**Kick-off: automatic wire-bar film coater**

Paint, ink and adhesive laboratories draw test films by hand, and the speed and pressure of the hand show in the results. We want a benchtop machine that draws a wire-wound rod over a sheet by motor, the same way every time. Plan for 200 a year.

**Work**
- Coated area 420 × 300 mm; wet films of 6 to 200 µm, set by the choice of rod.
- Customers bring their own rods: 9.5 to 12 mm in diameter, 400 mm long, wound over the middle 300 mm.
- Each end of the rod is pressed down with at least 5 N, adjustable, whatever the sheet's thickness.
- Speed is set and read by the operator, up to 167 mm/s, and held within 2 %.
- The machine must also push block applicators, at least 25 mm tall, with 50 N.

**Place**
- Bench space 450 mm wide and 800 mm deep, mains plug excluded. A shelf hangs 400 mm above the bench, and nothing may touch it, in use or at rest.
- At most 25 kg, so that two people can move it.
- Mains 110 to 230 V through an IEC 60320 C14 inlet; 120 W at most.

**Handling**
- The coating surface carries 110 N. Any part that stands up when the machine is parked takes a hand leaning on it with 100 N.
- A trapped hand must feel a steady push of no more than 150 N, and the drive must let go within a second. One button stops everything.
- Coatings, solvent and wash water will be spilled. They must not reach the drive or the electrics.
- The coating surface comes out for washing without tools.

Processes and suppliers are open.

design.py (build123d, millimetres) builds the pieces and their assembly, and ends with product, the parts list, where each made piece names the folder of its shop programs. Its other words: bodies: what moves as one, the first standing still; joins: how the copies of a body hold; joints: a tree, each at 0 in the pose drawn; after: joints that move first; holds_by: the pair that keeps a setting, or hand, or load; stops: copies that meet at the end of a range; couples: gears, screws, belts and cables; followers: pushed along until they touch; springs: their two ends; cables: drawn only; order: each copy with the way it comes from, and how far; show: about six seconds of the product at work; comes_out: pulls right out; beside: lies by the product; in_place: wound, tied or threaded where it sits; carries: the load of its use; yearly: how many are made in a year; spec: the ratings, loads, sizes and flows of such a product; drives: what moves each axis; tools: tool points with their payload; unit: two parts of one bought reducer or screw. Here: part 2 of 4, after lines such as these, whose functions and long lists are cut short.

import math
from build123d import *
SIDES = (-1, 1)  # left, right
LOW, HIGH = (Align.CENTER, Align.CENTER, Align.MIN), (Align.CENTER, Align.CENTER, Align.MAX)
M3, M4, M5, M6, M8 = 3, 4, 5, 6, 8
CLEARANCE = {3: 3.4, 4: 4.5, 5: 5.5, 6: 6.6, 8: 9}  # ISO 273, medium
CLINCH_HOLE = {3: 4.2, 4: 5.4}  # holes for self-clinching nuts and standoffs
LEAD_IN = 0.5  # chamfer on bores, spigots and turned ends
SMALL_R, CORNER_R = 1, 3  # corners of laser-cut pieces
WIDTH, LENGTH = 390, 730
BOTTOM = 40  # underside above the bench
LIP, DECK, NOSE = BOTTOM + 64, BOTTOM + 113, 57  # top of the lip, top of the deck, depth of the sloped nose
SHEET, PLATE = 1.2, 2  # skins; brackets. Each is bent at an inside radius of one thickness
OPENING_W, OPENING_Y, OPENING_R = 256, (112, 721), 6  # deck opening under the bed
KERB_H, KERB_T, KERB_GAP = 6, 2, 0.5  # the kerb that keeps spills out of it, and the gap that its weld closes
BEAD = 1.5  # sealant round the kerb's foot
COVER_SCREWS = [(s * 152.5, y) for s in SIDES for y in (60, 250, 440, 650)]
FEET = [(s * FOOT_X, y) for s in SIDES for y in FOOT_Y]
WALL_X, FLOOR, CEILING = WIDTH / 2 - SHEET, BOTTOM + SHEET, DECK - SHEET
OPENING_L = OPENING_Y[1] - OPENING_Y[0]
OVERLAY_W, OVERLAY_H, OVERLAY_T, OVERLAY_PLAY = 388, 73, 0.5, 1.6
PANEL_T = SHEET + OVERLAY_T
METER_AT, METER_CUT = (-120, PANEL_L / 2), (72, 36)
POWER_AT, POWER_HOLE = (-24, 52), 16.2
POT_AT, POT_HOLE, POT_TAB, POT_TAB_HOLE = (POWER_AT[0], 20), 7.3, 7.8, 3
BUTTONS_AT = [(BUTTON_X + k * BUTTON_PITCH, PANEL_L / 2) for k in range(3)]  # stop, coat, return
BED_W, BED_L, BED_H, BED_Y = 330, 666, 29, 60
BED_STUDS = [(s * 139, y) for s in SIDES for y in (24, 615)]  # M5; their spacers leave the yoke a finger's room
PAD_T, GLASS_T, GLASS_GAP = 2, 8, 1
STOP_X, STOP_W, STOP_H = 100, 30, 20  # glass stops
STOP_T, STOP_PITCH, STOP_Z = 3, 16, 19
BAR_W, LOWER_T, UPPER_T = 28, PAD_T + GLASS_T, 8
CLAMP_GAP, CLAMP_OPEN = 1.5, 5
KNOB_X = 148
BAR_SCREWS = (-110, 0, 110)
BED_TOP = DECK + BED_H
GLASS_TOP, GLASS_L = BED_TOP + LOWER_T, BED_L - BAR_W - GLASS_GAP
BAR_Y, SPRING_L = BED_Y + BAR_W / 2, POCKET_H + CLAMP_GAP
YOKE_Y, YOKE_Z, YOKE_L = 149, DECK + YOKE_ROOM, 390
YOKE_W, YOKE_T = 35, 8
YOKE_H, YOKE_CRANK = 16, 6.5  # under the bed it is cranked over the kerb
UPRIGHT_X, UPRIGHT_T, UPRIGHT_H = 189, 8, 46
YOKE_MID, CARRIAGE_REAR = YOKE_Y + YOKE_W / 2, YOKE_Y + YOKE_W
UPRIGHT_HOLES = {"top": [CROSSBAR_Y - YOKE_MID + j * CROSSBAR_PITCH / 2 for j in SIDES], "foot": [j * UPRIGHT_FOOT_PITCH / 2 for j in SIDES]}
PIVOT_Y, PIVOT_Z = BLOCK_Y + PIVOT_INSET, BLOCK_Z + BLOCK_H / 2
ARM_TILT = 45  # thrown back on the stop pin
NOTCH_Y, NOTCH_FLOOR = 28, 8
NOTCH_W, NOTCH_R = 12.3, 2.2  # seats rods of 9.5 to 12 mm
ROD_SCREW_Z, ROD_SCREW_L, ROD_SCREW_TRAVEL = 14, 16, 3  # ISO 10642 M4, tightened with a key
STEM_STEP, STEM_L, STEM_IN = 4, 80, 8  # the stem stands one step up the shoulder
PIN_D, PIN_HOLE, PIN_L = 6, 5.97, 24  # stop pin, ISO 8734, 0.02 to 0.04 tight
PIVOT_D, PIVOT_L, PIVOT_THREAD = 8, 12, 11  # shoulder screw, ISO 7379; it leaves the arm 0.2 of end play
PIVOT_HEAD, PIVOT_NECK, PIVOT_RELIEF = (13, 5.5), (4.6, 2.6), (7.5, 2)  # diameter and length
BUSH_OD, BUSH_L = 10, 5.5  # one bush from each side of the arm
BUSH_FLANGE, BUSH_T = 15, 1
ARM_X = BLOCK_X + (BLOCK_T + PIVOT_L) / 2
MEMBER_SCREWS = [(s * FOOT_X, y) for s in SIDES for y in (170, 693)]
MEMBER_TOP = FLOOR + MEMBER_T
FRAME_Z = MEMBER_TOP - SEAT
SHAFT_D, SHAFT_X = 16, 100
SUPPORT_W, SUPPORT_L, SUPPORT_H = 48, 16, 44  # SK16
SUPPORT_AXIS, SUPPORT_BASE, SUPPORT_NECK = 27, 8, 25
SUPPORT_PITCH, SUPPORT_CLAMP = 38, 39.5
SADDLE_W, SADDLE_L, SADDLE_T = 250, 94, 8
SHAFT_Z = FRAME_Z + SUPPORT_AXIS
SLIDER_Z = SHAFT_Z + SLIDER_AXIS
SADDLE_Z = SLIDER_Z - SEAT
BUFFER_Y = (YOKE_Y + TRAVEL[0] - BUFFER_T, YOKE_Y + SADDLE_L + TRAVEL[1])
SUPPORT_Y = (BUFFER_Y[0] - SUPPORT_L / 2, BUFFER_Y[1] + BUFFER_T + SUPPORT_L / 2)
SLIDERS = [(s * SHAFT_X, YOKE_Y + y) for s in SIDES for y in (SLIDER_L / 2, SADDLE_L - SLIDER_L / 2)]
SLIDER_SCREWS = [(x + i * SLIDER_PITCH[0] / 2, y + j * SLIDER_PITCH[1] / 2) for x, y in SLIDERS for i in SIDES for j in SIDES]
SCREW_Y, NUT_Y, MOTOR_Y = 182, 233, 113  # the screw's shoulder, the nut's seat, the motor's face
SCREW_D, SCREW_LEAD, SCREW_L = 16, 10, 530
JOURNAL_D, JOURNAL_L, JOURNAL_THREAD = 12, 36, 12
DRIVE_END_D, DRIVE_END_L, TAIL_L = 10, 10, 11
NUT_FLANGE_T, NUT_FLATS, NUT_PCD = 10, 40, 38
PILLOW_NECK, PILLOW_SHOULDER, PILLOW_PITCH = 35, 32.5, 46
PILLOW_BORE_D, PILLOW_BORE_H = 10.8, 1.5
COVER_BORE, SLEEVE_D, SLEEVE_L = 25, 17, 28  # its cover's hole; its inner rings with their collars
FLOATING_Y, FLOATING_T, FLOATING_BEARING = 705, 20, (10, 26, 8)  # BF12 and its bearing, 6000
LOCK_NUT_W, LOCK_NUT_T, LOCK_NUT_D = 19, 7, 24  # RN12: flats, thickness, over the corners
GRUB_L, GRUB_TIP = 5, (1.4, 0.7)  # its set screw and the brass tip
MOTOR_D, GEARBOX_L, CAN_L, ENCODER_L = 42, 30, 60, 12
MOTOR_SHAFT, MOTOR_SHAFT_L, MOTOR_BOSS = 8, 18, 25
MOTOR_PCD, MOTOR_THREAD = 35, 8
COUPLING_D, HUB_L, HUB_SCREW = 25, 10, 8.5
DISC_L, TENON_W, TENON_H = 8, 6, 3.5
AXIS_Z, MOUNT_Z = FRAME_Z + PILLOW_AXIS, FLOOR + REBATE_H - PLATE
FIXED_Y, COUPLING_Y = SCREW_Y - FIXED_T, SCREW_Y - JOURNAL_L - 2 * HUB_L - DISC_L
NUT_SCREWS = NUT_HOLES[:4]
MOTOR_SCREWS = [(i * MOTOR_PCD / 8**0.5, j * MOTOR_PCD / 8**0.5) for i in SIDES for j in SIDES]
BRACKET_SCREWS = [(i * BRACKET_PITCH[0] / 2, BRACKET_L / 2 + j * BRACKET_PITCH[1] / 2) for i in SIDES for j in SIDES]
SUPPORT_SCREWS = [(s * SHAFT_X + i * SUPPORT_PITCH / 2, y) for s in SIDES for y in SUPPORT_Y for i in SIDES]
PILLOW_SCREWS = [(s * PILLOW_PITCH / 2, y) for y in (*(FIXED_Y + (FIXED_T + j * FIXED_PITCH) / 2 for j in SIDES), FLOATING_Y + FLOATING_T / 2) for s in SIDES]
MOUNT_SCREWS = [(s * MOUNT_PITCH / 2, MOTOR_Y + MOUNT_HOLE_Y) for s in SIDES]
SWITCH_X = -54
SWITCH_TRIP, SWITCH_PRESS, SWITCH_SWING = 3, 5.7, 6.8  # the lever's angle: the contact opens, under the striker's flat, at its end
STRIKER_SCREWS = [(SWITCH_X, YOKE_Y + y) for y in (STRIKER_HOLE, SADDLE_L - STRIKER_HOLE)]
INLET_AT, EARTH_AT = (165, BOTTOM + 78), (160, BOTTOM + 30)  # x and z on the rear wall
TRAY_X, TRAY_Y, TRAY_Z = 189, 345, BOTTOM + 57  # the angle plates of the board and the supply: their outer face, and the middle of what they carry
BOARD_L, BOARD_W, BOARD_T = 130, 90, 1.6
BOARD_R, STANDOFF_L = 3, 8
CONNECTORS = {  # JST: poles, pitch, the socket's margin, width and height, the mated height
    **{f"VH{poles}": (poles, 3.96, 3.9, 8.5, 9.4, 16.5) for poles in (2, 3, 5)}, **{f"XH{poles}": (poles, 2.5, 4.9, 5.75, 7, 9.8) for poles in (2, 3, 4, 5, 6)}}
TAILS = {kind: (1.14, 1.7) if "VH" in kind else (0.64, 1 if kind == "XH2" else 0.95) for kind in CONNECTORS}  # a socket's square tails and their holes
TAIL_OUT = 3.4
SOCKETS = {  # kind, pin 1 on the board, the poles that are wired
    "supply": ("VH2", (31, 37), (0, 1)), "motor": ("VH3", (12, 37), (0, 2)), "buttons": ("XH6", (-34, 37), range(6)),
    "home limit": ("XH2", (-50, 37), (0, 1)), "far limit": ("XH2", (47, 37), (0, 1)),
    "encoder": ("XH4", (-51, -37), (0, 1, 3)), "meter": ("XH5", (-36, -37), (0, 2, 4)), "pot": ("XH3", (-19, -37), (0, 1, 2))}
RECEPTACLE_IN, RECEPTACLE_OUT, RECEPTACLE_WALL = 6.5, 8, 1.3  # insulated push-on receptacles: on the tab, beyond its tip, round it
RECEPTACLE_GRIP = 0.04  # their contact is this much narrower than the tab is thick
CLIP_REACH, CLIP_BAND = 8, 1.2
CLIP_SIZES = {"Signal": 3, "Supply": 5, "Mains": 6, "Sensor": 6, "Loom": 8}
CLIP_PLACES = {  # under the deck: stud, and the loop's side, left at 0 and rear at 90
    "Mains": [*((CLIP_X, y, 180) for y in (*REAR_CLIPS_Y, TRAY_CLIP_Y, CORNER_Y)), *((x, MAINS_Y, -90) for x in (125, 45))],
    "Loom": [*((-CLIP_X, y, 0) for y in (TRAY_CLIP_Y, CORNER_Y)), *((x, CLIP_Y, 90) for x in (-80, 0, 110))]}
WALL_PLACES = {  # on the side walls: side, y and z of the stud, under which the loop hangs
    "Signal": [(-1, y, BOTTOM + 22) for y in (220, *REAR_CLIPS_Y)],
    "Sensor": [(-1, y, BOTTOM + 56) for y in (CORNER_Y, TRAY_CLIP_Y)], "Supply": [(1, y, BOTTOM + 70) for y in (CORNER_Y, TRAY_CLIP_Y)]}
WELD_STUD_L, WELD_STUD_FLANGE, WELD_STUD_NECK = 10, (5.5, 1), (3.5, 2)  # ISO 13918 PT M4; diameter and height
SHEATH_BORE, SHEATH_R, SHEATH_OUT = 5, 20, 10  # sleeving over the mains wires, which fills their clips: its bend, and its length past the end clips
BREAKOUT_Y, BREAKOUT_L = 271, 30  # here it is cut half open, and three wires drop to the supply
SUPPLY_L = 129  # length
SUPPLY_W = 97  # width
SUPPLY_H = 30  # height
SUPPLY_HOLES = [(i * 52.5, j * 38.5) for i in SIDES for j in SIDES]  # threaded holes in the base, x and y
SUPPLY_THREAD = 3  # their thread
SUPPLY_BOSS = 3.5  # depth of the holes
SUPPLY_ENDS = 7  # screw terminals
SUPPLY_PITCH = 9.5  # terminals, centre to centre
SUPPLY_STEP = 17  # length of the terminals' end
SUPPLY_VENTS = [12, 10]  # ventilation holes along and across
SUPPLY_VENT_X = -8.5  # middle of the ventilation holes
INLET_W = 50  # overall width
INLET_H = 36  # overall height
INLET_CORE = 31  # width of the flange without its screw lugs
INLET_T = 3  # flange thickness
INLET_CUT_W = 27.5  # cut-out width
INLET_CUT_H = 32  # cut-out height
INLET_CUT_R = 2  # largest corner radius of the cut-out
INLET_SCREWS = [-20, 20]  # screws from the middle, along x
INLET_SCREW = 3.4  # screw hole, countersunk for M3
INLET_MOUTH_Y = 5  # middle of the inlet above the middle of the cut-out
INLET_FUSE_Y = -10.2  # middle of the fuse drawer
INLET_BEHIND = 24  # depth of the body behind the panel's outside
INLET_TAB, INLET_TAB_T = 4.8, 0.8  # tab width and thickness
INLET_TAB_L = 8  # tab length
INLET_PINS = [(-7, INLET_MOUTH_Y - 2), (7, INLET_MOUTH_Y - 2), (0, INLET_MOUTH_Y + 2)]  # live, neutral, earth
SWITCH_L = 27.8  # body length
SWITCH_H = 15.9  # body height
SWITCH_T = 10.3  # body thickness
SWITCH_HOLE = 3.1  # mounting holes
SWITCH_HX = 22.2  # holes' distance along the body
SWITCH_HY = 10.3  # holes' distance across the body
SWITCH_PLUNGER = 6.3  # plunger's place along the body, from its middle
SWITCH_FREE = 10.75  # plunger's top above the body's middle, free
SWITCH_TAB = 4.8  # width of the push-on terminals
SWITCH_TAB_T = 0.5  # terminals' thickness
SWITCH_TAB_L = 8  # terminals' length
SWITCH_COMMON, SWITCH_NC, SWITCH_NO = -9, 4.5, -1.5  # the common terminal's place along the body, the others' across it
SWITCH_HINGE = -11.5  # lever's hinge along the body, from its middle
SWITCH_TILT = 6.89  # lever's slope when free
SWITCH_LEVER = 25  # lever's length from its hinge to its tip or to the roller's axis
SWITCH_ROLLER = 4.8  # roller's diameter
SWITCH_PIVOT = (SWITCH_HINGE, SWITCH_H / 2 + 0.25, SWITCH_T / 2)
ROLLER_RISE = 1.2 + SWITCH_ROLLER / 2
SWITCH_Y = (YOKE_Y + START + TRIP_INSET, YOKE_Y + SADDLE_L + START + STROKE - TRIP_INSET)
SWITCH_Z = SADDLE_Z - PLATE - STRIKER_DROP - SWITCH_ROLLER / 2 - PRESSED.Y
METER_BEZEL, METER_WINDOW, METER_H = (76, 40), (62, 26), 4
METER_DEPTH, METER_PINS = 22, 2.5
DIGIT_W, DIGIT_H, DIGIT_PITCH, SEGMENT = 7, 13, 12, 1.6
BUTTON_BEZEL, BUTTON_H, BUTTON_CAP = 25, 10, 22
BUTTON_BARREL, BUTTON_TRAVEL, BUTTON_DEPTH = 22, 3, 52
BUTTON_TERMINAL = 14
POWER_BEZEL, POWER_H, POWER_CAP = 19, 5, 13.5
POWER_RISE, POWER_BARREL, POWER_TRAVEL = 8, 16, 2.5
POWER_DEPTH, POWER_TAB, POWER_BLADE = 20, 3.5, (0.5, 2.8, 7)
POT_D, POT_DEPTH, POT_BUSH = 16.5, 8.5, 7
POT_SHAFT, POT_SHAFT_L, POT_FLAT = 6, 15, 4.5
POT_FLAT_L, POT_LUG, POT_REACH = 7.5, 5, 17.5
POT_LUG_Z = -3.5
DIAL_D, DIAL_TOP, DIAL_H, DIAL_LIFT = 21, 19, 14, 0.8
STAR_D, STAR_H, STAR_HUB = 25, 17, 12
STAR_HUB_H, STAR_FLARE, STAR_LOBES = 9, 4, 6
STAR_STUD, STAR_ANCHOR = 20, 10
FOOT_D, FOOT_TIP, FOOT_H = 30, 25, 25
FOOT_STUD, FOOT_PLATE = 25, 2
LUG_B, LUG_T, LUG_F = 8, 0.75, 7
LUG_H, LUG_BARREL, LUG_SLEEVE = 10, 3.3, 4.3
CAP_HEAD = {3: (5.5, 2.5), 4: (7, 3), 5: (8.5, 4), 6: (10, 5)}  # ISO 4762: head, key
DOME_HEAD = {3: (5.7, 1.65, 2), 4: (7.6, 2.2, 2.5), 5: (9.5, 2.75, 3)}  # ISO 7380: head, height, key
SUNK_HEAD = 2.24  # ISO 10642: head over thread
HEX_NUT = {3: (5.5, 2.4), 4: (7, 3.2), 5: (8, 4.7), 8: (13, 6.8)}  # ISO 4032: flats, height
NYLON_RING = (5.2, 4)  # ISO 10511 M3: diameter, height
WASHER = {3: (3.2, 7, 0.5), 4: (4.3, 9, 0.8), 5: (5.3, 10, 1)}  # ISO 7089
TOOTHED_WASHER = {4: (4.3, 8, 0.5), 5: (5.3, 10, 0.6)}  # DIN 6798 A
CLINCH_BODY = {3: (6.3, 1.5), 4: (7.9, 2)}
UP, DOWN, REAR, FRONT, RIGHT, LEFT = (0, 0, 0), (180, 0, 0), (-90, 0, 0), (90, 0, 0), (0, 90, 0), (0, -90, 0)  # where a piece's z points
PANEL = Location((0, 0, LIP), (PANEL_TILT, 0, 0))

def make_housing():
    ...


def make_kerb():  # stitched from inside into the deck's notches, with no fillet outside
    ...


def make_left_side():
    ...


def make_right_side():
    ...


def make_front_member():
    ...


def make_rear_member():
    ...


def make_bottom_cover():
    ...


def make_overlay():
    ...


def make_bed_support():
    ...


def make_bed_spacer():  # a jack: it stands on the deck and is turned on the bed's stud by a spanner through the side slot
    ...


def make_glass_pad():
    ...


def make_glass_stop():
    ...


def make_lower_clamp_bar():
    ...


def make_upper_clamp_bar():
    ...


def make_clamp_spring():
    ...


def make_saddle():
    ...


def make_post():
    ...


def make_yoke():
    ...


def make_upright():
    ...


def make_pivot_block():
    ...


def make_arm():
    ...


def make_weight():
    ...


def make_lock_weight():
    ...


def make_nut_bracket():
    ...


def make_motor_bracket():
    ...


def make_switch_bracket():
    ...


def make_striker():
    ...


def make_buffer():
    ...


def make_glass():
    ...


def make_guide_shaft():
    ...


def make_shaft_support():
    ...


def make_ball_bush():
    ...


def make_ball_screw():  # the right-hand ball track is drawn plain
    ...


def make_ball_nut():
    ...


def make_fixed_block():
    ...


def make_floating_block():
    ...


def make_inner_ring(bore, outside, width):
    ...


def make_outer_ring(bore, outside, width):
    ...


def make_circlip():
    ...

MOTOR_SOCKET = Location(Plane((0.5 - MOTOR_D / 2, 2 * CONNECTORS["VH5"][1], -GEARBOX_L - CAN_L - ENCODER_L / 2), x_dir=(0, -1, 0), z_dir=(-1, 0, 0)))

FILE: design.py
def make_gear_motor():
    with BuildPart() as motor:
        Cylinder(MOTOR_D / 2, GEARBOX_L, align=HIGH)
        chamfer(motor.edges().filter_by(GeomType.CIRCLE), 0.4)
        Cylinder(MOTOR_D / 2 - 0.5, GEARBOX_L + CAN_L + ENCODER_L, align=HIGH)
        fillet(motor.edges().sort_by(Axis.Z)[0], 1.2)
        Cylinder(MOTOR_BOSS / 2, 2.5, align=LOW)
        with Locations(MOTOR_SOCKET):  # on the encoder's cap
            add(make_socket("VH5"))
        with Locations(*MOTOR_SCREWS):
            Cylinder(3 / 2, MOTOR_THREAD, align=HIGH, mode=Mode.SUBTRACT)
        Cylinder(MOTOR_SHAFT / 2 + 0.05, 2 * MOTOR_THREAD, mode=Mode.SUBTRACT)
    return motor.part


def make_motor_shaft():
    with BuildPart() as shaft:
        with Locations((0, 0, MOTOR_SHAFT_L)):
            Cylinder(MOTOR_SHAFT / 2, MOTOR_SHAFT_L + MOTOR_THREAD, align=HIGH)
        chamfer(shaft.edges().sort_by(Axis.Z)[-1], 0.4)
    return shaft.part


def make_coupling_hub(bore):
    with BuildPart() as hub:
        with BuildSketch():
            Circle(COUPLING_D / 2)
            Circle(bore / 2, mode=Mode.SUBTRACT)
            Rectangle(COUPLING_D, 1, align=(Align.MIN, Align.CENTER), mode=Mode.SUBTRACT)
        extrude(amount=HUB_L)
        with BuildSketch(Plane.XY.offset(HUB_L)):  # tenon
            Rectangle(TENON_W, COUPLING_D)
            Circle(COUPLING_D / 2, mode=Mode.INTERSECT)
            Circle(bore / 2, mode=Mode.SUBTRACT)
        extrude(amount=TENON_H)
        with Locations(Location((HUB_SCREW, -3, HUB_L / 2), FRONT)):
            Cylinder(3, COUPLING_D, align=LOW, mode=Mode.SUBTRACT)
            Cylinder(CLEARANCE[3] / 2, 3, align=HIGH, mode=Mode.SUBTRACT)
            Hole(3 / 2)
    return hub.part


def make_coupling_disc():
    with BuildPart() as disc:
        Cylinder(COUPLING_D / 2, DISC_L, align=LOW)
        Box(COUPLING_D, TENON_W, TENON_H, align=LOW, mode=Mode.SUBTRACT)
        with Locations((0, 0, DISC_L)):
            Box(TENON_W, COUPLING_D, TENON_H, align=HIGH, mode=Mode.SUBTRACT)
        Hole(DRIVE_END_D / 2 + 0.5)
    return disc.part


def make_pivot_screw():
    with BuildPart() as screw:
        with Locations((0, 0, PIVOT_L)):
            Cylinder(PIVOT_HEAD[0] / 2, PIVOT_HEAD[1], align=LOW)
            Cylinder(PIVOT_RELIEF[0] / 2, PIVOT_RELIEF[1], align=HIGH)
        chamfer(screw.edges().sort_by(Axis.Z)[-1], LEAD_IN)
        extrude(hexagon(PIVOT_L + PIVOT_HEAD[1], 4), -3.3, mode=Mode.SUBTRACT)
        Cylinder(PIVOT_D / 2 - 0.02, PIVOT_L - PIVOT_RELIEF[1], align=LOW)
        Cylinder(PIVOT_NECK[0] / 2, PIVOT_NECK[1], align=HIGH)
        with Locations((0, 0, -PIVOT_NECK[1])):
            add(make_threaded_rod(M6, PIVOT_THREAD - PIVOT_NECK[1]))
    return screw.part


def make_pivot_bush():  # sold oversize; drawn at the size that the bore gives it, without its joint
    with BuildPart() as bush:
        Cylinder(BUSH_OD / 2, BUSH_L - BUSH_T, align=HIGH)
        chamfer(bush.edges().sort_by(Axis.Z)[0], 0.3)
        Cylinder(BUSH_FLANGE / 2, BUSH_T, align=LOW)
        Hole(PIVOT_D / 2)
        fillet(bush.edges().filter_by(GeomType.CIRCLE).group_by(Axis.Z)[-1].sort_by(SortBy.RADIUS)[0], 0.9)
    return bush.part


def make_stem():
    with BuildPart() as stem:
        add(make_threaded_rod(M6, STEM_L))
        extrude(hexagon(0, 3), -3.5, mode=Mode.SUBTRACT)
    return stem.part


def make_star_knob():
    with BuildPart() as knob:
        with BuildSketch(Plane.XY.offset(STAR_HUB_H)) as star:
            Circle(STAR_D / 2)
            with PolarLocations(STAR_D * 0.62, STAR_LOBES):
                Circle(STAR_D * 0.2, mode=Mode.SUBTRACT)
            fillet(star.vertices(), STAR_D * 0.06)
        extrude(amount=STAR_H - STAR_HUB_H)
        chamfer(knob.faces().sort_by(Axis.Z)[-1].edges(), 0.8)
        Cylinder(STAR_HUB / 2, STAR_HUB_H, align=LOW)
        with Locations((0, 0, STAR_HUB_H)):
            Cone(STAR_HUB / 2, STAR_HUB / 2 + STAR_FLARE, STAR_FLARE, align=HIGH)
        Cylinder(6 / 2, STAR_ANCHOR, align=LOW, mode=Mode.SUBTRACT)
    return knob.part


def make_knob_stud():
    with BuildPart() as stud:
        Cylinder(6 / 2, STAR_ANCHOR, align=LOW)
        Cylinder(5 / 2, STAR_STUD, align=HIGH)
        chamfer(stud.edges().sort_by(Axis.Z)[0], LEAD_IN)
    return stud.part


def make_meter():
    w, h = METER_CUT[0] - 0.4, METER_CUT[1] - 0.4
    with BuildPart() as meter:
        with BuildSketch():
            RectangleRounded(*METER_BEZEL, 2)
        extrude(amount=METER_H)
        chamfer(meter.faces().sort_by(Axis.Z)[-1].edges(), 1.2)
        with BuildSketch(Plane.XY.offset(METER_H)):
            Rectangle(METER_WINDOW[0] + 5, METER_WINDOW[1] + 5)
        with BuildSketch(Plane.XY.offset(2)):
            Rectangle(METER_WINDOW[0] - 1, METER_WINDOW[1] - 1)
        loft(mode=Mode.SUBTRACT)
        Box(w, h, METER_DEPTH, align=HIGH)
        Box(*METER_WINDOW, 2, align=LOW, mode=Mode.SUBTRACT)
        with BuildSketch(Plane.XZ):  # snaps behind the panel
            Polygon((w / 2, -PANEL_T - 0.1), (w / 2, -PANEL_T - 7), (w / 2 + 0.8, -PANEL_T - 0.1), align=None)
            mirror(about=Plane.YZ)
        extrude(amount=5, both=True)
        with Locations((0, 0, -METER_DEPTH)):
            Box(4 * METER_PINS, 5.8, 6, align=HIGH)  # keyed socket
    return meter.part


def lit_segments():  # only the segments that show 060 are drawn
    bars = {"a": (0, 2), "g": (0, 0), "d": (0, -2), "f": (-1, 1), "b": (1, 1), "e": (-1, -1), "c": (1, -1)}
    with BuildSketch(Plane.XY.offset(1)) as lit:
        for place, digit in zip((-1, 0, 1), ("abcdef", "acdefg", "abcdef")):
            for i, j in map(bars.get, digit):
                with Locations((place * DIGIT_PITCH + i * DIGIT_W / 2, j * DIGIT_H / 4)):
                    Rectangle(*((SEGMENT, DIGIT_H / 2 - 0.6) if i else (DIGIT_W - SEGMENT - 0.4, SEGMENT)))
    return lit.sketch


def make_meter_leds():
    with BuildPart() as leds:
        Box(*METER_WINDOW, 1, align=LOW)
        extrude(lit_segments(), 1)
    return leds.part


def make_meter_window():
    with BuildPart() as window:
        with Locations((0, 0, 1)):
            Box(*METER_WINDOW, 1, align=LOW)
        extrude(lit_segments(), 1, mode=Mode.SUBTRACT)
    return window.part


def make_button_barrel():
    with BuildPart() as barrel:
        Cylinder(BUTTON_BEZEL / 2, BUTTON_H, align=LOW)
        chamfer(barrel.edges().sort_by(Axis.Z)[-1], 0.6)
        Cylinder(BUTTON_BARREL / 2, 18, align=HIGH)
        with Locations((0, 0, 2)):
            Cylinder(BUTTON_CAP / 2 + 0.1, BUTTON_H, align=LOW, mode=Mode.SUBTRACT)
    return barrel.part


def make_button_cap():
    with BuildPart() as cap:
        with Locations((0, 0, 2 + BUTTON_TRAVEL)):
            Cylinder(BUTTON_CAP / 2, BUTTON_H - 1 - BUTTON_TRAVEL, align=LOW)
        fillet(cap.edges().sort_by(Axis.Z)[-1], 0.8)
    return cap.part


def make_button_nut():
    with BuildPart() as nut:
        with BuildSketch(Plane.XY.offset(-PANEL_T)):
            Circle(14)
            with PolarLocations(14, 12):
                Circle(1, mode=Mode.SUBTRACT)
            Circle(BUTTON_BARREL / 2, mode=Mode.SUBTRACT)
        extrude(amount=-5)
    return nut.part


def make_button_contacts():
    with BuildPart() as block:
        with BuildSketch(Plane.XY.offset(-14)):
            RectangleRounded(30, 40, 2)
        extrude(amount=-10)
        with Locations((0, 0, -14)):
            Cylinder(BUTTON_BARREL / 2, 8, mode=Mode.SUBTRACT)
        with Locations((0, 0, -24)):
            Box(10, 38, BUTTON_DEPTH - 24, align=HIGH)
        with Locations((0, 0, -BUTTON_DEPTH)), GridLocations(0, 2 * BUTTON_TERMINAL, 1, 2):  # terminal screws in their wells
            Cylinder(3.3, 3, align=LOW, mode=Mode.SUBTRACT)
            Cylinder(2.8, 3, align=LOW)
    return block.part


def make_power_switch():
    with BuildPart() as body:
        Cylinder(POWER_BEZEL / 2, POWER_H, align=LOW)
        fillet(body.edges().sort_by(Axis.Z)[-1], 1.5)
        Cylinder(POWER_BARREL / 2, 10, align=HIGH)
        Cylinder(POWER_BARREL / 2 - 1, POWER_DEPTH, align=HIGH)
        Cylinder(POWER_CAP / 2 + 0.1, POWER_H, align=LOW, mode=Mode.SUBTRACT)
        with Locations((0, 0, -POWER_DEPTH)), GridLocations(0, 2 * POWER_TAB, 1, 2):
            Box(*POWER_BLADE, align=HIGH)  # terminals
    return body.part


def make_power_cap():
    with BuildPart() as cap:
        with Locations((0, 0, POWER_TRAVEL)):
            Cylinder(POWER_CAP / 2, POWER_RISE - POWER_TRAVEL, align=LOW)
        fillet(cap.edges().sort_by(Axis.Z)[-1], 1.5)
    return cap.part


def make_panel_nut(d, flats, height):
    with BuildPart() as nut:
        extrude(hexagon(0, flats), height)
        Hole(d / 2)
    return nut.part


def make_potentiometer():
    with BuildPart() as body:
        Cylinder(POT_D / 2, POT_DEPTH, align=HIGH)
        fillet(body.edges().sort_by(Axis.Z)[0], 0.8)
        with Locations((0, 0, POT_LUG_Z)):
            Box(3 * POT_LUG - 1, POT_REACH - 5, 1.4, align=(Align.CENTER, Align.MAX, Align.MIN))
            with GridLocations(POT_LUG, 0, 3, 1):
                Box(2.2, POT_REACH, 0.5, align=(Align.CENTER, Align.MAX, Align.CENTER))
        Cylinder(POT_BUSH / 2, 7, align=LOW)
        with Locations((POT_TAB, 0, 0.5)):
            Box(0.9, 2.4, 2)  # keeps it from turning
        Cylinder(POT_SHAFT / 2 + 0.05, 7, align=LOW, mode=Mode.SUBTRACT)
    return body.part


def make_pot_shaft():
    with BuildPart() as shaft:
        Cylinder(POT_SHAFT / 2, POT_SHAFT_L, align=LOW)
        chamfer(shaft.edges().sort_by(Axis.Z)[-1], LEAD_IN)
        with Locations((0, POT_FLAT, POT_SHAFT_L)):
            Box(POT_SHAFT, POT_SHAFT, POT_FLAT_L, align=HIGH, mode=Mode.SUBTRACT)
    return shaft.part


def make_speed_knob():
    with BuildPart() as knob:
        Cone(DIAL_D / 2, DIAL_TOP / 2, DIAL_H, align=LOW)
        fillet(knob.edges().sort_by(Axis.Z)[-1], 1)
        Cylinder(7, POT_SHAFT_L - POT_FLAT_L - PANEL_T - DIAL_LIFT, align=LOW, mode=Mode.SUBTRACT)  # covers the nut
        with BuildSketch():
            Circle(POT_SHAFT / 2)
            with Locations((0, POT_FLAT)):
                Rectangle(POT_SHAFT, POT_SHAFT, mode=Mode.SUBTRACT)
        extrude(amount=DIAL_H - 1.2, mode=Mode.SUBTRACT)
        with Locations((0, DIAL_TOP / 3, DIAL_H)):
            Box(1, DIAL_TOP / 3, 0.8, mode=Mode.SUBTRACT)  # pointer
    return knob.part


def make_foot():
    with BuildPart() as foot:
        Cone(FOOT_TIP / 2, FOOT_D / 2, FOOT_H, align=HIGH)
        fillet(foot.edges().sort_by(Axis.Z)[0], 1.8)
        Cylinder(FOOT_D / 2 - 1, FOOT_PLATE, align=HIGH, mode=Mode.SUBTRACT)
    return foot.part


def make_foot_stud():
    with BuildPart() as stud:
        Cylinder(8 / 2, FOOT_STUD, align=LOW)
        chamfer(stud.edges().sort_by(Axis.Z)[-1], 0.8)
        Cylinder(FOOT_D / 2 - 1, FOOT_PLATE, align=HIGH)
    return stud.part


def make_cable_clip(d):
    band, r, reach = CLIP_BAND, d / 2, d / 2 + CLIP_REACH
    with BuildPart() as clip:
        with BuildSketch(Plane.XZ):
            Rectangle(reach + 5, 2 * band, align=Align.MIN)
            with Locations((0, r + band)):
                Circle(r + band)
                Circle(r, mode=Mode.SUBTRACT)
        extrude(amount=5, both=True)
        fillet(clip.edges().filter_by(Axis.Z).group_by(Axis.X)[-1], 4)
        with Locations((reach, 0)):
            Hole(4.4 / 2)
    return clip.part


def make_kerb_seal():  # laid cold, after the housing is coated
    with BuildPart() as seal:
        with BuildSketch(), Locations((0, OPENING_L / 2)):
            RectangleRounded(OPENING_W + 2 * (KERB_T + BEAD), OPENING_L + 2 * (KERB_T + BEAD), OPENING_R + KERB_T + BEAD)
            RectangleRounded(OPENING_W + 2 * KERB_T, OPENING_L + 2 * KERB_T, OPENING_R + KERB_T, mode=Mode.SUBTRACT)
        extrude(amount=BEAD)
        chamfer(seal.faces().sort_by(Axis.Z)[-1].outer_wire().edges(), BEAD - 0.3)
    return seal.part


def make_sheath():  # from the origin toward the front, and round the corner to the left
    with BuildPart() as sheath:
        with BuildLine() as path:
            FilletPolyline((0, 0), (0, -SHEATH_LEGS[0]), (-SHEATH_LEGS[1], -SHEATH_LEGS[0]), radius=SHEATH_R)
        with BuildSketch(Plane.XZ):
            Circle(CLIP_SIZES["Mains"] / 2)
            Circle(SHEATH_BORE / 2, mode=Mode.SUBTRACT)
        sweep(path=path.line)
        with Locations((0, BREAKOUT_Y - SHEATH_START.Y)):
            Box(2 * SHEATH_BORE, BREAKOUT_L, SHEATH_BORE, align=HIGH, mode=Mode.SUBTRACT)
    return sheath.part


def plug_section(kind, z):
    poles, pitch, margin, width = CONNECTORS[kind][:4]
    with BuildSketch(Plane.XY.offset(z)) as section, Locations(((poles - 1) * pitch / 2, 0)):
        Rectangle((poles - 1) * pitch + margin - 1.6, width - 1.6)
        with Locations((0, width / 4)):
            Rectangle(1, width / 2)  # key
    return section.sketch


def make_socket(kind):
    poles, pitch, margin, width, height, _ = CONNECTORS[kind]
    with BuildPart() as socket:
        with Locations(((poles - 1) * pitch / 2, 0)):
            Box((poles - 1) * pitch + margin, width, height, align=LOW)
        extrude(plug_section(kind, 2), height, mode=Mode.SUBTRACT)
        with Locations(*[(k * pitch, 0) for k in range(poles)]):
            Box(TAILS[kind][0], TAILS[kind][0], TAIL_OUT, align=HIGH)
    return socket.part


def make_plug(kind):  # its latch and crimp contacts are left undrawn
    with BuildPart() as plug:
        extrude(plug_section(kind, 2), CONNECTORS[kind][-1] - 2)
    return plug.part


def make_receptacle(tab_t, tab_w):  # its spring contact and crimp are left undrawn
    with BuildPart() as receptacle:
        with BuildSketch(Plane.XY.offset(-RECEPTACLE_IN)):
            RectangleRounded(tab_t + 2 * RECEPTACLE_WALL, tab_w + 2 * RECEPTACLE_WALL, SMALL_R)
        extrude(amount=RECEPTACLE_IN + RECEPTACLE_OUT)
        Box(tab_t - RECEPTACLE_GRIP, tab_w, RECEPTACLE_IN, align=HIGH, mode=Mode.SUBTRACT)
    return receptacle.part


def make_earth_lug():
    with BuildPart() as lug:
        with BuildSketch():
            Circle(LUG_B / 2)
            Rectangle(LUG_F + 1, 2.8, align=(Align.MIN, Align.CENTER))
            Circle(WASHER[4][0] / 2, mode=Mode.SUBTRACT)
        extrude(amount=LUG_T)
        with BuildSketch(Plane.YZ.offset(LUG_F)), Locations((0, LUG_BARREL / 2)):
            Circle(LUG_SLEEVE / 2)
        extrude(amount=LUG_H)
    return lug.part


def make_supply():
    edge = SUPPLY_L / 2 - SUPPLY_STEP  # the cover ends here, the terminals begin
    side = -SUPPLY_W / 2 + 3 + SUPPLY_ENDS * SUPPLY_PITCH / 2  # middle of the terminals
    with BuildPart() as supply:
        with Locations((-SUPPLY_STEP / 2, 0, 0)):
            Box(SUPPLY_L - SUPPLY_STEP, SUPPLY_W, SUPPLY_H, align=LOW)
        Box(SUPPLY_L, SUPPLY_W, 1.5, align=LOW)
        with Locations((edge + SUPPLY_STEP / 2 - 1, side, 0)):
            Box(SUPPLY_STEP - 2, SUPPLY_ENDS * SUPPLY_PITCH + 1.5, SUPPLY_H - 13, align=LOW)
        with Locations(*[(edge + SUPPLY_STEP / 2 - 1, side + (k - SUPPLY_ENDS / 2) * SUPPLY_PITCH, 0) for k in range(SUPPLY_ENDS + 1)]):
            Box(SUPPLY_STEP - 2, 1.5, SUPPLY_H - 5, align=LOW)
        with Locations(*[(edge + SUPPLY_STEP / 2, side + (k + 0.5 - SUPPLY_ENDS / 2) * SUPPLY_PITCH, SUPPLY_H - 13) for k in range(SUPPLY_ENDS)]):
            Cylinder(SUPPLY_PITCH * 0.35, 2.5, align=LOW)  # terminal screws
        with Locations(*[(edge + SUPPLY_STEP / 2, side + (k + 0.5 - SUPPLY_ENDS / 2) * SUPPLY_PITCH, SUPPLY_H - 10.5) for k in range(SUPPLY_ENDS)]):
            Box(SUPPLY_PITCH * 0.6, 1, 1.6, mode=Mode.SUBTRACT)
        with Locations(Location((edge, SUPPLY_W / 2 - 5, SUPPLY_H / 2), (0, 90, 0))):
            Cylinder(2.5, 4, align=LOW)  # trims the output voltage
        with Locations((SUPPLY_VENT_X, 0, SUPPLY_H)):
            with GridLocations(8, 8, *SUPPLY_VENTS):
                Cylinder(2.5, 2, mode=Mode.SUBTRACT)
        with Locations(*[(x, y, 0) for x, y in SUPPLY_HOLES]):
            Cylinder(SUPPLY_THREAD, SUPPLY_BOSS + 1, align=LOW)
            Cylinder(SUPPLY_THREAD / 2, SUPPLY_BOSS, align=LOW, mode=Mode.SUBTRACT)
    return supply.part


def make_terminal_cover():  # it swings up for wiring, and is drawn shut and fixed
    edge = SUPPLY_L / 2 - SUPPLY_STEP
    with BuildPart() as cover:
        with Locations((edge + 0.3, -SUPPLY_W / 2 + 3 + SUPPLY_ENDS * SUPPLY_PITCH / 2, SUPPLY_H - 0.5)):
            Box(SUPPLY_STEP - 0.3, SUPPLY_ENDS * SUPPLY_PITCH + 1.5, 1.2, align=(Align.MIN, Align.CENTER, Align.MAX))
        with Locations((SUPPLY_L / 2, -SUPPLY_W / 2 + 3 + SUPPLY_ENDS * SUPPLY_PITCH / 2, SUPPLY_H - 0.5)):
            Box(1.2, SUPPLY_ENDS * SUPPLY_PITCH + 1.5, 7, align=(Align.MAX, Align.CENTER, Align.MAX))
    return cover.part


def make_inlet():
    floor = INLET_T - 16.5  # the pins stand on it
    with BuildPart() as inlet:
        with BuildSketch():
            RectangleRounded(INLET_CORE, INLET_H, 2)
            for x in INLET_SCREWS:
                with Locations((x, 0)):
                    Circle(INLET_W / 2 - abs(x))
            make_hull()
        extrude(amount=INLET_T)
        with BuildSketch():
            RectangleRounded(INLET_CUT_W - 0.4, INLET_CUT_H - 0.4, INLET_CUT_R + 0.3)
        extrude(amount=-INLET_BEHIND)
        with BuildSketch(Plane.XY.offset(INLET_T)):
            with Locations((0, INLET_MOUTH_Y)):
                Polygon((-12.3, -8.3), (12.3, -8.3), (12.3, 3.3), (7.3, 8.3), (-7.3, 8.3), (-12.3, 3.3), align=None)
        extrude(amount=-16.5, mode=Mode.SUBTRACT)
        with Locations(*[(x, y, floor - 0.5) for x, y in INLET_PINS]):
            Box(2, 4, 15.5, align=(Align.CENTER, Align.CENTER, Align.MIN))
        with Locations(*[(x, y, -INLET_BEHIND) for x, y in INLET_PINS]):
            Box(INLET_TAB_T, INLET_TAB, 2 * INLET_TAB_L)
        for x in INLET_SCREWS:
            with Locations((x, 0, INLET_T)):
                CounterSinkHole(INLET_SCREW / 2, SUNK_HEAD * 3 / 2, counter_sink_angle=90)
        with BuildSketch(Plane.XY.offset(INLET_T)), Locations((0, INLET_FUSE_Y)):
            Rectangle(24, 8)
            Rectangle(23, 7, mode=Mode.SUBTRACT)
            with Locations((0, 3)):
                Rectangle(7, 2)  # notch to pull the fuse drawer out
        extrude(amount=-1.5, mode=Mode.SUBTRACT)
    return inlet.part

def make_limit_switch():
    mid = SWITCH_T / 2
    with BuildPart() as body:
        with Locations((0, 0, mid)):
            Box(SWITCH_L, SWITCH_H, SWITCH_T)
        fillet(body.edges().filter_by(Axis.Z), 1)
        with Locations(*[(SWITCH_HINGE, SWITCH_H / 2 + 0.2, z) for z in (1.2, SWITCH_T - 1.2)]):
            Box(3, 2, 2.4)  # ears that hold the lever's pin
        with Locations((SWITCH_HINGE, SWITCH_H / 2 + 0.25, mid)):
            Cylinder(0.8, SWITCH_T - 2, mode=Mode.SUBTRACT)
        with Locations(*[(s * SWITCH_HX / 2, -s * SWITCH_HY / 2, mid) for s in (-1, 1)]):
            Cylinder(SWITCH_HOLE / 2, SWITCH_T, mode=Mode.SUBTRACT)
        with Locations((0, 0, SWITCH_T)):
            Box(14, 8, 0.5, mode=Mode.SUBTRACT)  # the sunk field for the ratings
        with Locations(Location((SWITCH_PLUNGER, SWITCH_H / 2, mid), (90, 0, 0))):
            Cylinder(2, 12, mode=Mode.SUBTRACT)
        with Locations((SWITCH_COMMON, -SWITCH_H / 2 - SWITCH_TAB_L / 2 + 0.5, mid)):
            Box(SWITCH_TAB_T, SWITCH_TAB_L + 1, SWITCH_TAB)  # common
        with Locations(*[(SWITCH_L / 2 + SWITCH_TAB_L / 2 - 0.5, y, mid) for y in (SWITCH_NC, SWITCH_NO)]):
            Box(SWITCH_TAB_L + 1, SWITCH_TAB_T, SWITCH_TAB)  # normally closed, normally open
        with Locations(Location((SWITCH_COMMON, -SWITCH_H / 2 - SWITCH_TAB_L + 3, mid), (0, 90, 0))):
            Cylinder(0.8, 3, mode=Mode.SUBTRACT)
        with Locations(Location((SWITCH_L / 2 + SWITCH_TAB_L - 3, 1.5, mid), (90, 0, 0))):
            Cylinder(0.8, 9, mode=Mode.SUBTRACT)
    return body.part


def make_switch_lever():
    hinge, mid = SWITCH_H / 2 + 0.25, SWITCH_T / 2
    with BuildPart() as lever:
        with Locations((SWITCH_HINGE, hinge, mid)):
            Cylinder(0.7, SWITCH_T - 2.2)  # the pin that it swings on
        with Locations(Location((SWITCH_HINGE, hinge, mid), (0, 0, SWITCH_TILT))):
            with Locations((SWITCH_LEVER / 2, 0.65, 0)):
                Box(SWITCH_LEVER, 0.5, 4.4)
            with Locations(*[(SWITCH_LEVER, 0.9 + SWITCH_ROLLER / 4, s * 1.95) for s in SIDES]):
                Box(3, SWITCH_ROLLER / 2 + 1, 0.5)  # cheeks
            with Locations((SWITCH_LEVER, ROLLER_RISE, 0)):
                Cylinder(SWITCH_ROLLER / 2, 3.2)  # the roller, which turns on its rivet
                Cylinder(0.8, 5)
        with Locations(Location((SWITCH_PLUNGER, SWITCH_FREE + 0.1, mid), (90, 0, 0))):
            Cylinder(1.5, 4, align=(Align.CENTER, Align.CENTER, Align.MIN))  # the plunger, which goes down with the lever
    return lever.part


# Standard fasteners, threads drawn plain


def hexagon(z, flats):
    with BuildSketch(Plane.XY.offset(z)) as shape:
        RegularPolygon(flats / 2, 6, major_radius=False)
    return shape.sketch


def make_threaded_rod(d, length):
    with BuildPart() as rod:
        Cylinder(d / 2, length, align=HIGH)
        chamfer(rod.edges().sort_by(Axis.Z)[0], min(0.12 * d, 0.6))
    return rod.part


def make_cap_screw(d, length):
    head, key = CAP_HEAD[d]
    with BuildPart() as screw:
        Cylinder(head / 2, d, align=LOW)
        chamfer(screw.edges().sort_by(Axis.Z)[-1], 0.1 * d)
        extrude(hexagon(d, key), -0.55 * d, mode=Mode.SUBTRACT)
        add(make_threaded_rod(d, length))
    return screw.part


def make_button_screw(d, length):
    head, height, key = DOME_HEAD[d]
    with BuildPart() as screw:
        with BuildSketch(Plane.XZ):
            with BuildLine():
                Polyline((0.3 * head, height), (0, height), (0, 0), (head / 2, 0), (head / 2, 0.15 * height))
                RadiusArc((head / 2, 0.15 * height), (0.3 * head, height), -head / 2)
            make_face()
        revolve(axis=Axis.Z)
        extrude(hexagon(height, key), -0.6 * height, mode=Mode.SUBTRACT)
        add(make_threaded_rod(d, length))
    return screw.part


def make_sunk_screw(d, length):
    with BuildPart() as screw:
        Cone(d / 2, SUNK_HEAD * d / 2, (SUNK_HEAD - 1) * d / 2, align=HIGH)
        add(make_threaded_rod(d, length))
        extrude(hexagon(0, 0.65 * d), -0.4 * d, mode=Mode.SUBTRACT)
    return screw.part


def make_nut(d):
    return make_panel_nut(d, *HEX_NUT[d])


def make_washer(bore, outside, t):
    with BuildPart() as washer:
        Cylinder(outside / 2, t, align=LOW)
        Hole(bore / 2)
    return washer.part


def make_toothed_washer(bore, outside, t):
    with BuildPart() as washer:
        Cylinder(outside / 2, t, align=LOW)
        Hole(bore / 2)
        with PolarLocations(outside / 2, 11):
            Box(1.6, 0.4, t, align=LOW, mode=Mode.SUBTRACT)
    return washer.part


def make_clinch_nut(d):
    with BuildPart() as nut:
        Cylinder(CLINCH_BODY[d][0] / 2, CLINCH_BODY[d][1], align=LOW)
        Cylinder(CLINCH_HOLE[d] / 2, 0.9, align=HIGH)
        Hole(d / 2)
    return nut.part


def make_nylon_nut():
    with BuildPart() as nut:
        extrude(hexagon(0, HEX_NUT[M3][0]), HEX_NUT[M3][1])
        Cylinder(NYLON_RING[0] / 2, NYLON_RING[1], align=LOW)
        Hole(M3 / 2)
    return nut.part


def make_lock_nut():
    with BuildPart() as nut:
        with BuildSketch():
            Rectangle(LOCK_NUT_W, LOCK_NUT_W, rotation=45)
            Circle(LOCK_NUT_D / 2, mode=Mode.INTERSECT)
            Circle(JOURNAL_D / 2, mode=Mode.SUBTRACT)
        extrude(amount=LOCK_NUT_T)
        with Locations(Location((0, 0, LOCK_NUT_T / 2), RIGHT)):
            Cylinder(M3 / 2, LOCK_NUT_D, align=LOW, mode=Mode.SUBTRACT)
    return nut.part


def make_grub_screw():  # the brass tip is drawn as part of the screw
    with BuildPart() as screw:
        with Locations((0, 0, GRUB_L)):
            add(make_threaded_rod(M3, GRUB_L - GRUB_TIP[1]))
        Cylinder(GRUB_TIP[0] / 2, GRUB_TIP[1], align=LOW)
        extrude(hexagon(GRUB_L, 1.5), -1.2, mode=Mode.SUBTRACT)
    return screw.part


def make_stud(d, length):
    with BuildPart() as stud:
        Cylinder(d / 2, length, align=LOW)
        chamfer(stud.edges().sort_by(Axis.Z)[-1], min(0.12 * d, 0.6))
    return stud.part


def make_weld_stud():
    with BuildPart() as stud:
        Cylinder(WELD_STUD_FLANGE[0] / 2, WELD_STUD_FLANGE[1], align=LOW)
        Cylinder(WELD_STUD_NECK[0] / 2, WELD_STUD_NECK[1], align=LOW)
        with Locations((0, 0, WELD_STUD_NECK[1])):
            add(make_stud(M4, WELD_STUD_L - WELD_STUD_NECK[1]))
    return stud.part


def make_standoff():
    with BuildPart() as standoff:
        Cylinder(CLINCH_HOLE[3] / 2, STANDOFF_L, align=LOW)
        Hole(3 / 2)
    return standoff.part


def make_stop_pin():
    with BuildPart() as pin:
        Cylinder(PIN_D / 2, PIN_L, align=LOW)
        chamfer(pin.edges().sort_by(Axis.Z)[0], 1.2, 0.3, reference=pin.faces().filter_by(GeomType.CYLINDER)[0])
        fillet(pin.edges().sort_by(Axis.Z)[-1], 0.5)
    return pin.part


# Places


def at(x, y, z, way=UP):
    return Location((x, y, z), way)


def on_panel(spot, z=OVERLAY_T, turn=0):
    return PANEL * at(*spot, z, (0, 0, turn))


def on_axis(y, way=REAR, turn=0):
    return at(0, y, AXIS_Z, way) * Rot(0, 0, turn)


def on_wall(side, y, z):
    """A place inside a side wall, with x up."""
    return Location(Plane((side * WALL_X, y, z), x_dir=(0, 0, 1), z_dir=(-side, 0, 0)))


def clip_at(size, seat):
    """A cable clip whose tail lies on a stud's seat."""
    return seat * Pos(-CLIP_SIZES[size] / 2 - CLIP_REACH, 0, 0)


def loop(size, k):
    """The middle of a clip's loop."""
    return CLIPS[size][k] * Pos(0, 0, CLIP_SIZES[size] / 2 + CLIP_BAND)


OUTWARD = {-1: LEFT, 1: RIGHT}
BED_POSTS = [(x, BED_Y + y) for x, y in BED_STUDS]
STOP_SCREWS = [(s * STOP_X + j * STOP_PITCH / 2, DECK + STOP_Z) for s in SIDES for j in SIDES]
BED_REAR, SADDLE_TOP, YOKE_TOP, KNOB_Z = BED_Y + BED_L, SADDLE_Z + SADDLE_T, YOKE_Z + YOKE_T, GLASS_TOP + CLAMP_GAP + UPPER_T
GLASS_Y = BED_REAR - GLASS_L / 2
SUPPORTS = [at(s * SHAFT_X, y, FRAME_Z) for s in SIDES for y in SUPPORT_Y]
HUBS = [on_axis(COUPLING_Y, REAR, 90), on_axis(COUPLING_Y + 2 * HUB_L + DISC_L, FRONT)]  # with the driven tenon upright, the motor can be let down
ARMS = [at(s * ARM_X, PIVOT_Y, PIVOT_Z, (ARM_TILT, 0, 0)) for s in SIDES]
ROD_SCREWS = [arm * at(0, NOTCH_Y + NOTCH_W + ROD_SCREW_L, ROD_SCREW_Z, REAR) for arm in ARMS]
HOLDERS = [at(SWITCH_X, y, MEMBER_TOP, (0, 0, turn)) for y, turn in zip(SWITCH_Y, (180, 0))]
SWITCHES = [holder * Pos(-SWITCH_T / 2, 0, SWITCH_Z - MEMBER_TOP) * Location(Plane.YZ) for holder in HOLDERS]
LEVERS = [switch * at(*SWITCH_PIVOT, (0, 0, -press)) * Pos(-Vector(SWITCH_PIVOT)) for switch, press in zip(SWITCHES, (SWITCH_PRESS, 0))]
BUTTONS = [on_panel(spot) for spot in BUTTONS_AT]
POT = on_panel(POT_AT, -SHEET, -90)
LOCK_NUT = on_axis(SCREW_Y - SLEEVE_L, FRONT, 90)
GRUB = LOCK_NUT * at(JOURNAL_D / 2, 0, LOCK_NUT_T / 2, RIGHT)
MOTOR_PLUG = on_axis(MOTOR_Y) * MOTOR_SOCKET
SUPPLY = Location(Plane((TRAY_X - PLATE, TRAY_Y, TRAY_Z), x_dir=(0, -1, 0), z_dir=(-1, 0, 0)))
BOARD = Pos(STANDOFF_L - TRAY_X, TRAY_Y, TRAY_Z) * Location(Plane.YZ)
PLUGS = {name: BOARD * Pos(*spot, BOARD_T) for name, (kind, spot, wired) in SOCKETS.items()}
PLUGS_OF = {kind: [PLUGS[name] for name in SOCKETS if SOCKETS[name][0] == kind] for kind in CONNECTORS}
INLET = at(INLET_AT[0], LENGTH, INLET_AT[1], REAR) * Rot(0, 0, 180)
EARTH = at(EARTH_AT[0], LENGTH, EARTH_AT[1], FRONT)
LUG_STACK = HEX_NUT[4][1] + LUG_T + TOOTHED_WASHER[4][2]  # nut, lug, washer: the inlet's earth goes on first, under a nut of its own
EARTH_NUTS = [EARTH * Pos(0, 0, SHEET + k * LUG_STACK) for k in range(3)]
LUGS = [nut * at(0, 0, HEX_NUT[4][1], (0, 0, turn)) for nut, turn in zip(EARTH_NUTS, (90, 0))]
INLET_TABS = [INLET * at(x, y, -INLET_BEHIND - INLET_TAB_L, DOWN) for x, y in INLET_PINS]
POWER_TABS = [on_panel(POWER_AT) * at(0, s * POWER_TAB, -POWER_DEPTH - POWER_BLADE[2], DOWN) for s in SIDES]
SWITCH_TABS = [switch * tab for switch in SWITCHES for tab in (
    Pos(SWITCH_L / 2 + SWITCH_TAB_L, SWITCH_NC, SWITCH_T / 2) * Location(Plane.YZ), at(SWITCH_COMMON, -SWITCH_H / 2 - SWITCH_TAB_L, SWITCH_T / 2, FRONT))]
WALL_STUDS = [on_wall(*place) for places in WALL_PLACES.values() for place in places]
STUD_SEATS = {**{size: [at(x, y, CEILING, DOWN) * Rot(0, 0, turn) for x, y, turn in places] for size, places in CLIP_PLACES.items()},
              **{size: [on_wall(*place) * Pos(0, 0, WELD_STUD_FLANGE[1]) for place in places] for size, places in WALL_PLACES.items()}}
CLIPS = {size: [clip_at(size, seat) for seat in seats] for size, seats in STUD_SEATS.items()}
CLIP_SEATS = [seat for seats in STUD_SEATS.values() for seat in seats]
SHEATH_START, SHEATH_END = loop("Mains", 0).position + (0, SHEATH_OUT), loop("Mains", -1).position - (SHEATH_OUT, 0)
SHEATH_LEGS = (SHEATH_START.Y - SHEATH_END.Y, SHEATH_START.X - SHEATH_END.X)

if __name__ == "__main__":
    m3x8, m3x10, m3x18, m4x10, m4x16, m5x16, m6x20, m6x40 = (
        make_cap_screw(*size) for size in ((3, 8), (3, 10), (3, 18), (4, 10), (4, 16), (5, 16), (6, 20), (6, 40)))
    dome3x4, dome3x6, dome3x8, dome4x6, dome4x8, dome4x10, dome5x20 = (make_button_screw(*size) for size in ((3, 4), (3, 6), (3, 8), (4, 6), (4, 8), (4, 10), (5, 20)))
    sunk3x8, sunk4x16, sunk6x20 = (make_sunk_screw(*size) for size in ((3, 8), (4, 16), (6, 20)))
    nut, clinch, nylon_nut = {d: make_nut(d) for d in (M4, M5, M8)}, {d: make_clinch_nut(d) for d in CLINCH_BODY}, make_nylon_nut()
    washer, toothed = {d: make_washer(*size) for d, size in WASHER.items()}, {d: make_toothed_washer(*size) for d, size in TOOTHED_WASHER.items()}
    stud4, stud5, weld_stud, standoff, foot, foot_stud = make_stud(4, 12), make_stud(5, 38), make_weld_stud(), make_standoff(), make_foot(), make_foot_stud()
    bed_spacer, glass_stop, spring, star, star_stud = make_bed_spacer(), make_glass_stop(), make_clamp_spring(), make_star_knob(), make_knob_stud()
    support, shaft, buffer, slider = make_shaft_support(), make_guide_shaft(), make_buffer(), make_ball_bush()
    inlet_end, power_end, switch_end = make_receptacle(INLET_TAB_T, INLET_TAB), make_receptacle(*POWER_BLADE[:2]), make_receptacle(SWITCH_TAB_T, SWITCH_TAB)
    post, upright, block, pin, pivot_screw = make_post(), make_upright(), make_pivot_block(), make_stop_pin(), make_pivot_screw()
    arm, bush, stem, weight, lock_weight, rod_screw = make_arm(), make_pivot_bush(), make_stem(), make_weight(), make_lock_weight(), make_sunk_screw(M4, ROD_SCREW_L)
    holder, switch, lever, lug = make_switch_bracket(), make_limit_switch(), make_switch_lever(), make_earth_lug()
    barrel, cap, ring, contacts = make_button_barrel(), make_button_cap(), make_button_nut(), make_button_contacts()
    socket, plug = {kind: make_socket(kind) for kind in CONNECTORS}, {kind: make_plug(kind) for kind in CONNECTORS}
    clip = {size: make_cable_clip(d) for size, d in CLIP_SIZES.items()}

    assembly = Compound(children=[
        Location() * make_housing(),  # Housing-1
        at(0, OPENING_Y[0], DECK) * make_kerb(),  # Kerb-1
        at(0, OPENING_Y[0], DECK) * make_kerb_seal(),  # Kerb seal-1
        Location() * make_left_side(),  # Left side-1
        Location() * make_right_side(),  # Right side-1
        at(0, 0, FLOOR) * make_front_member(),  # Front member-1
        at(0, 0, FLOOR) * make_rear_member(),  # Rear member-1
        *[at(x, y, BOTTOM, DOWN) * toothed[4] for x, y in MEMBER_SCREWS],  # Member washer
        *[at(x, y, BOTTOM - TOOTHED_WASHER[4][2], DOWN) * dome4x10 for x, y in MEMBER_SCREWS],  # Member screw
        at(0, 0, BOTTOM - SHEET) * make_bottom_cover(),  # Bottom cover-1
        *[at(x, y, FLOOR) * clinch[4] for x, y in COVER_SCREWS],  # Cover nut
        *[at(x, y, BOTTOM - SHEET, DOWN) * toothed[4] for x, y in COVER_SCREWS],  # Cover washer
        *[at(x, y, BOTTOM - SHEET - TOOTHED_WASHER[4][2], DOWN) * dome4x6 for x, y in COVER_SCREWS],  # Cover screw
        *[at(x, y, FOOT_H) * foot for x, y in FEET],  # Foot
        *[at(x, y, FOOT_H) * foot_stud for x, y in FEET],  # Foot stud
        *[at(x, y, BOTTOM, DOWN) * nut[8] for x, y in FEET],  # Foot nut

        PANEL * make_overlay(),  # Panel overlay-1
        on_panel(METER_AT) * make_meter(),  # Speed meter-1
        on_panel(METER_AT) * make_meter_window(),  # Meter window-1
        on_panel(METER_AT) * make_meter_leds(),  # Meter digits-1
        on_panel(POWER_AT) * make_power_switch(),  # Power switch-1
        on_panel(POWER_AT) * make_power_cap(),  # Power button-1
        on_panel(POWER_AT, -SHEET - 3) * make_panel_nut(POWER_BARREL, 19, 3),  # Power switch nut-1
        *[place * power_end for place in POWER_TABS],  # Power switch receptacle
        POT * make_potentiometer(),  # Potentiometer-1
        on_panel(POT_AT, -SHEET) * make_pot_shaft(),  # Potentiometer shaft-1
        on_panel(POT_AT) * make_panel_nut(POT_BUSH, 10, 2.5),  # Potentiometer nut-1
        on_panel(POT_AT, OVERLAY_T + DIAL_LIFT) * make_speed_knob(),  # Speed knob-1
        BUTTONS[0] * barrel,  # Stop bezel-1
        BUTTONS[0] * cap,  # Stop button-1
        BUTTONS[0] * ring,  # Stop ring nut-1
        BUTTONS[0] * contacts,  # Stop contacts-1
        *[place * barrel for place in BUTTONS[1:]],  # Run bezel
        *[place * cap for place in BUTTONS[1:]],  # Run button
        *[place * ring for place in BUTTONS[1:]],  # Run ring nut
        *[place * contacts for place in BUTTONS[1:]],  # Run contacts

        at(0, BED_Y, DECK) * make_bed_support(),  # Bed support-1
        *[at(x, y, BED_TOP, DOWN) * stud5 for x, y in BED_POSTS],  # Bed stud
        *[at(x, y, BED_TOP - SHEET, DOWN) * washer[5] for x, y in BED_POSTS],  # Stud washer
        *[at(x, y, BED_TOP - SHEET - WASHER[5][2], DOWN) * nut[5] for x, y in BED_POSTS],  # Stud nut
        *[at(x, y, DECK) * bed_spacer for x, y in BED_POSTS],  # Bed spacer
        *[at(x, y, CEILING, DOWN) * toothed[5] for x, y in BED_POSTS],  # Bed washer
        *[at(x, y, CEILING - TOOTHED_WASHER[5][2], DOWN) * nut[5] for x, y in BED_POSTS],  # Bed nut
        at(0, GLASS_Y, BED_TOP) * make_glass_pad(),  # Glass pad-1
        at(0, GLASS_Y, BED_TOP + PAD_T) * make_glass(),  # Glass bed-1
        *[at(s * STOP_X, BED_REAR + STOP_T, DECK + STOP_Z, FRONT) * glass_stop for s in SIDES],  # Glass stop
        *[at(x, BED_REAR - SHEET, z, FRONT) * clinch[3] for x, z in STOP_SCREWS],  # Glass stop nut
        *[at(x, BED_REAR + STOP_T, z, REAR) * dome3x8 for x, z in STOP_SCREWS],  # Glass stop screw
        at(0, BAR_Y, BED_TOP) * make_lower_clamp_bar(),  # Lower clamp bar-1
        *[at(x, BAR_Y, BED_TOP - SHEET, DOWN) * m4x10 for x in BAR_SCREWS],  # Clamp bar screw
        at(0, BAR_Y, GLASS_TOP + CLAMP_GAP) * make_upper_clamp_bar(),  # Upper clamp bar-1
        *[at(s * KNOB_X, BAR_Y, GLASS_TOP) * spring for s in SIDES],  # Clamp spring
        *[at(s * KNOB_X, BAR_Y, KNOB_Z) * star for s in SIDES],  # Clamp knob
        *[at(s * KNOB_X, BAR_Y, KNOB_Z) * star_stud for s in SIDES],  # Clamp knob stud

        *[place * support for place in SUPPORTS],  # Shaft support
        *[place * at(SUPPORT_NECK / 2 - 4, 0, SUPPORT_CLAMP, RIGHT) * m4x16 for place in SUPPORTS],  # Shaft clamp screw
        *[at(x, y, FRAME_Z + SUPPORT_BASE) * m5x16 for x, y in SUPPORT_SCREWS],  # Support screw
        *[at(s * SHAFT_X, SUPPORT_Y[0] - SUPPORT_L / 2, SHAFT_Z, REAR) * shaft for s in SIDES],  # Guide shaft
        *[at(s * SHAFT_X, y, SHAFT_Z, REAR) * buffer for s in SIDES for y in BUFFER_Y],  # Buffer
        *[at(x, y, SLIDER_Z, DOWN) * slider for x, y in SLIDERS],  # Ball bush

        at(0, MOTOR_Y, MOUNT_Z) * make_motor_bracket(),  # Motor bracket-1
        *[at(x, y, MOUNT_Z, DOWN) * dome4x8 for x, y in MOUNT_SCREWS],  # Motor bracket screw
        on_axis(MOTOR_Y) * make_gear_motor(),  # Gear motor-1
        on_axis(MOTOR_Y) * make_motor_shaft(),  # Motor shaft-1
        MOTOR_PLUG * plug["VH5"],  # Motor plug-1
        *[on_axis(MOTOR_Y + PLATE) * Pos(x, y) * washer[3] for x, y in MOTOR_SCREWS],  # Motor washer
        *[on_axis(MOTOR_Y + PLATE + WASHER[3][2]) * Pos(x, y) * m3x8 for x, y in MOTOR_SCREWS],  # Motor screw
        HUBS[0] * make_coupling_hub(MOTOR_SHAFT),  # Motor hub-1
        on_axis(COUPLING_Y + HUB_L) * make_coupling_disc(),  # Coupling disc-1
        HUBS[1] * make_coupling_hub(DRIVE_END_D),  # Driven hub-1
        *[hub * at(HUB_SCREW, -3, HUB_L / 2, FRONT) * m3x10 for hub in HUBS],  # Hub screw
        on_axis(SCREW_Y) * make_ball_screw(),  # Ball screw-1
        on_axis(NUT_Y, FRONT) * make_ball_nut(),  # Ball nut-1
        at(0, FIXED_Y, AXIS_Z) * make_fixed_block(),  # Fixed bearing block-1
        on_axis(SCREW_Y, FRONT) * make_washer(JOURNAL_D, SLEEVE_D, SLEEVE_L),  # Fixed bearing inner ring-1
        LOCK_NUT * make_lock_nut(),  # Bearing lock nut-1
        GRUB * make_grub_screw(),  # Lock nut screw-1
        at(0, FLOATING_Y, AXIS_Z) * make_floating_block(),  # Floating bearing block-1
        on_axis(SCREW_Y + SCREW_L) * make_inner_ring(*FLOATING_BEARING),  # Floating bearing inner ring-1
        on_axis(SCREW_Y + SCREW_L) * make_outer_ring(*FLOATING_BEARING),  # Floating bearing outer ring-1
        on_axis(SCREW_Y + SCREW_L + FLOATING_BEARING[2]) * make_circlip(),  # Circlip-1
        *[at(x, y, FRAME_Z + PILLOW_SHOULDER - PILLOW_BORE_H) * m6x40 for x, y in PILLOW_SCREWS],  # Bearing block screw

        at(0, NUT_Y, AXIS_Z, (0, 0, 180)) * make_nut_bracket(),  # Nut bracket-1
        *[at(x, NUT_Y + NUT_FLANGE_T, AXIS_Z + z, REAR) * dome5x20 for x, z in NUT_SCREWS],  # Ball nut screw
        at(0, YOKE_Y, SADDLE_Z) * make_saddle(),  # Saddle-1
        *[at(x, y, SADDLE_TOP) * m5x16 for x, y in SLIDER_SCREWS],  # Saddle screw
        *[at(x, NUT_Y - y, SADDLE_TOP) * m5x16 for x, y in BRACKET_SCREWS],  # Nut bracket screw
        at(SWITCH_X, YOKE_Y, SADDLE_Z) * make_striker(),  # Striker-1
        *[at(x, y, SADDLE_Z - PLATE, DOWN) * dome4x8 for x, y in STRIKER_SCREWS],  # Striker screw
        *[at(s * SHAFT_X, YOKE_MID, SADDLE_TOP) * post for s in SIDES],  # Post
        *[at(s * SHAFT_X, YOKE_MID, SLIDER_Z, DOWN) * sunk6x20 for s in SIDES],  # Post screw
        at(0, YOKE_MID, YOKE_Z) * make_yoke(),  # Yoke-1
        *[at(s * SHAFT_X, YOKE_MID, YOKE_Z + YOKE_H) * m6x20 for s in SIDES],  # Yoke screw
        *[at(s * UPRIGHT_X, YOKE_MID, YOKE_TOP) * upright for s in SIDES],  # Upright
        *[at(s * UPRIGHT_X, YOKE_MID + y, YOKE_Z, DOWN) * sunk4x16 for s in SIDES for y in UPRIGHT_HOLES["foot"]],  # Upright screw
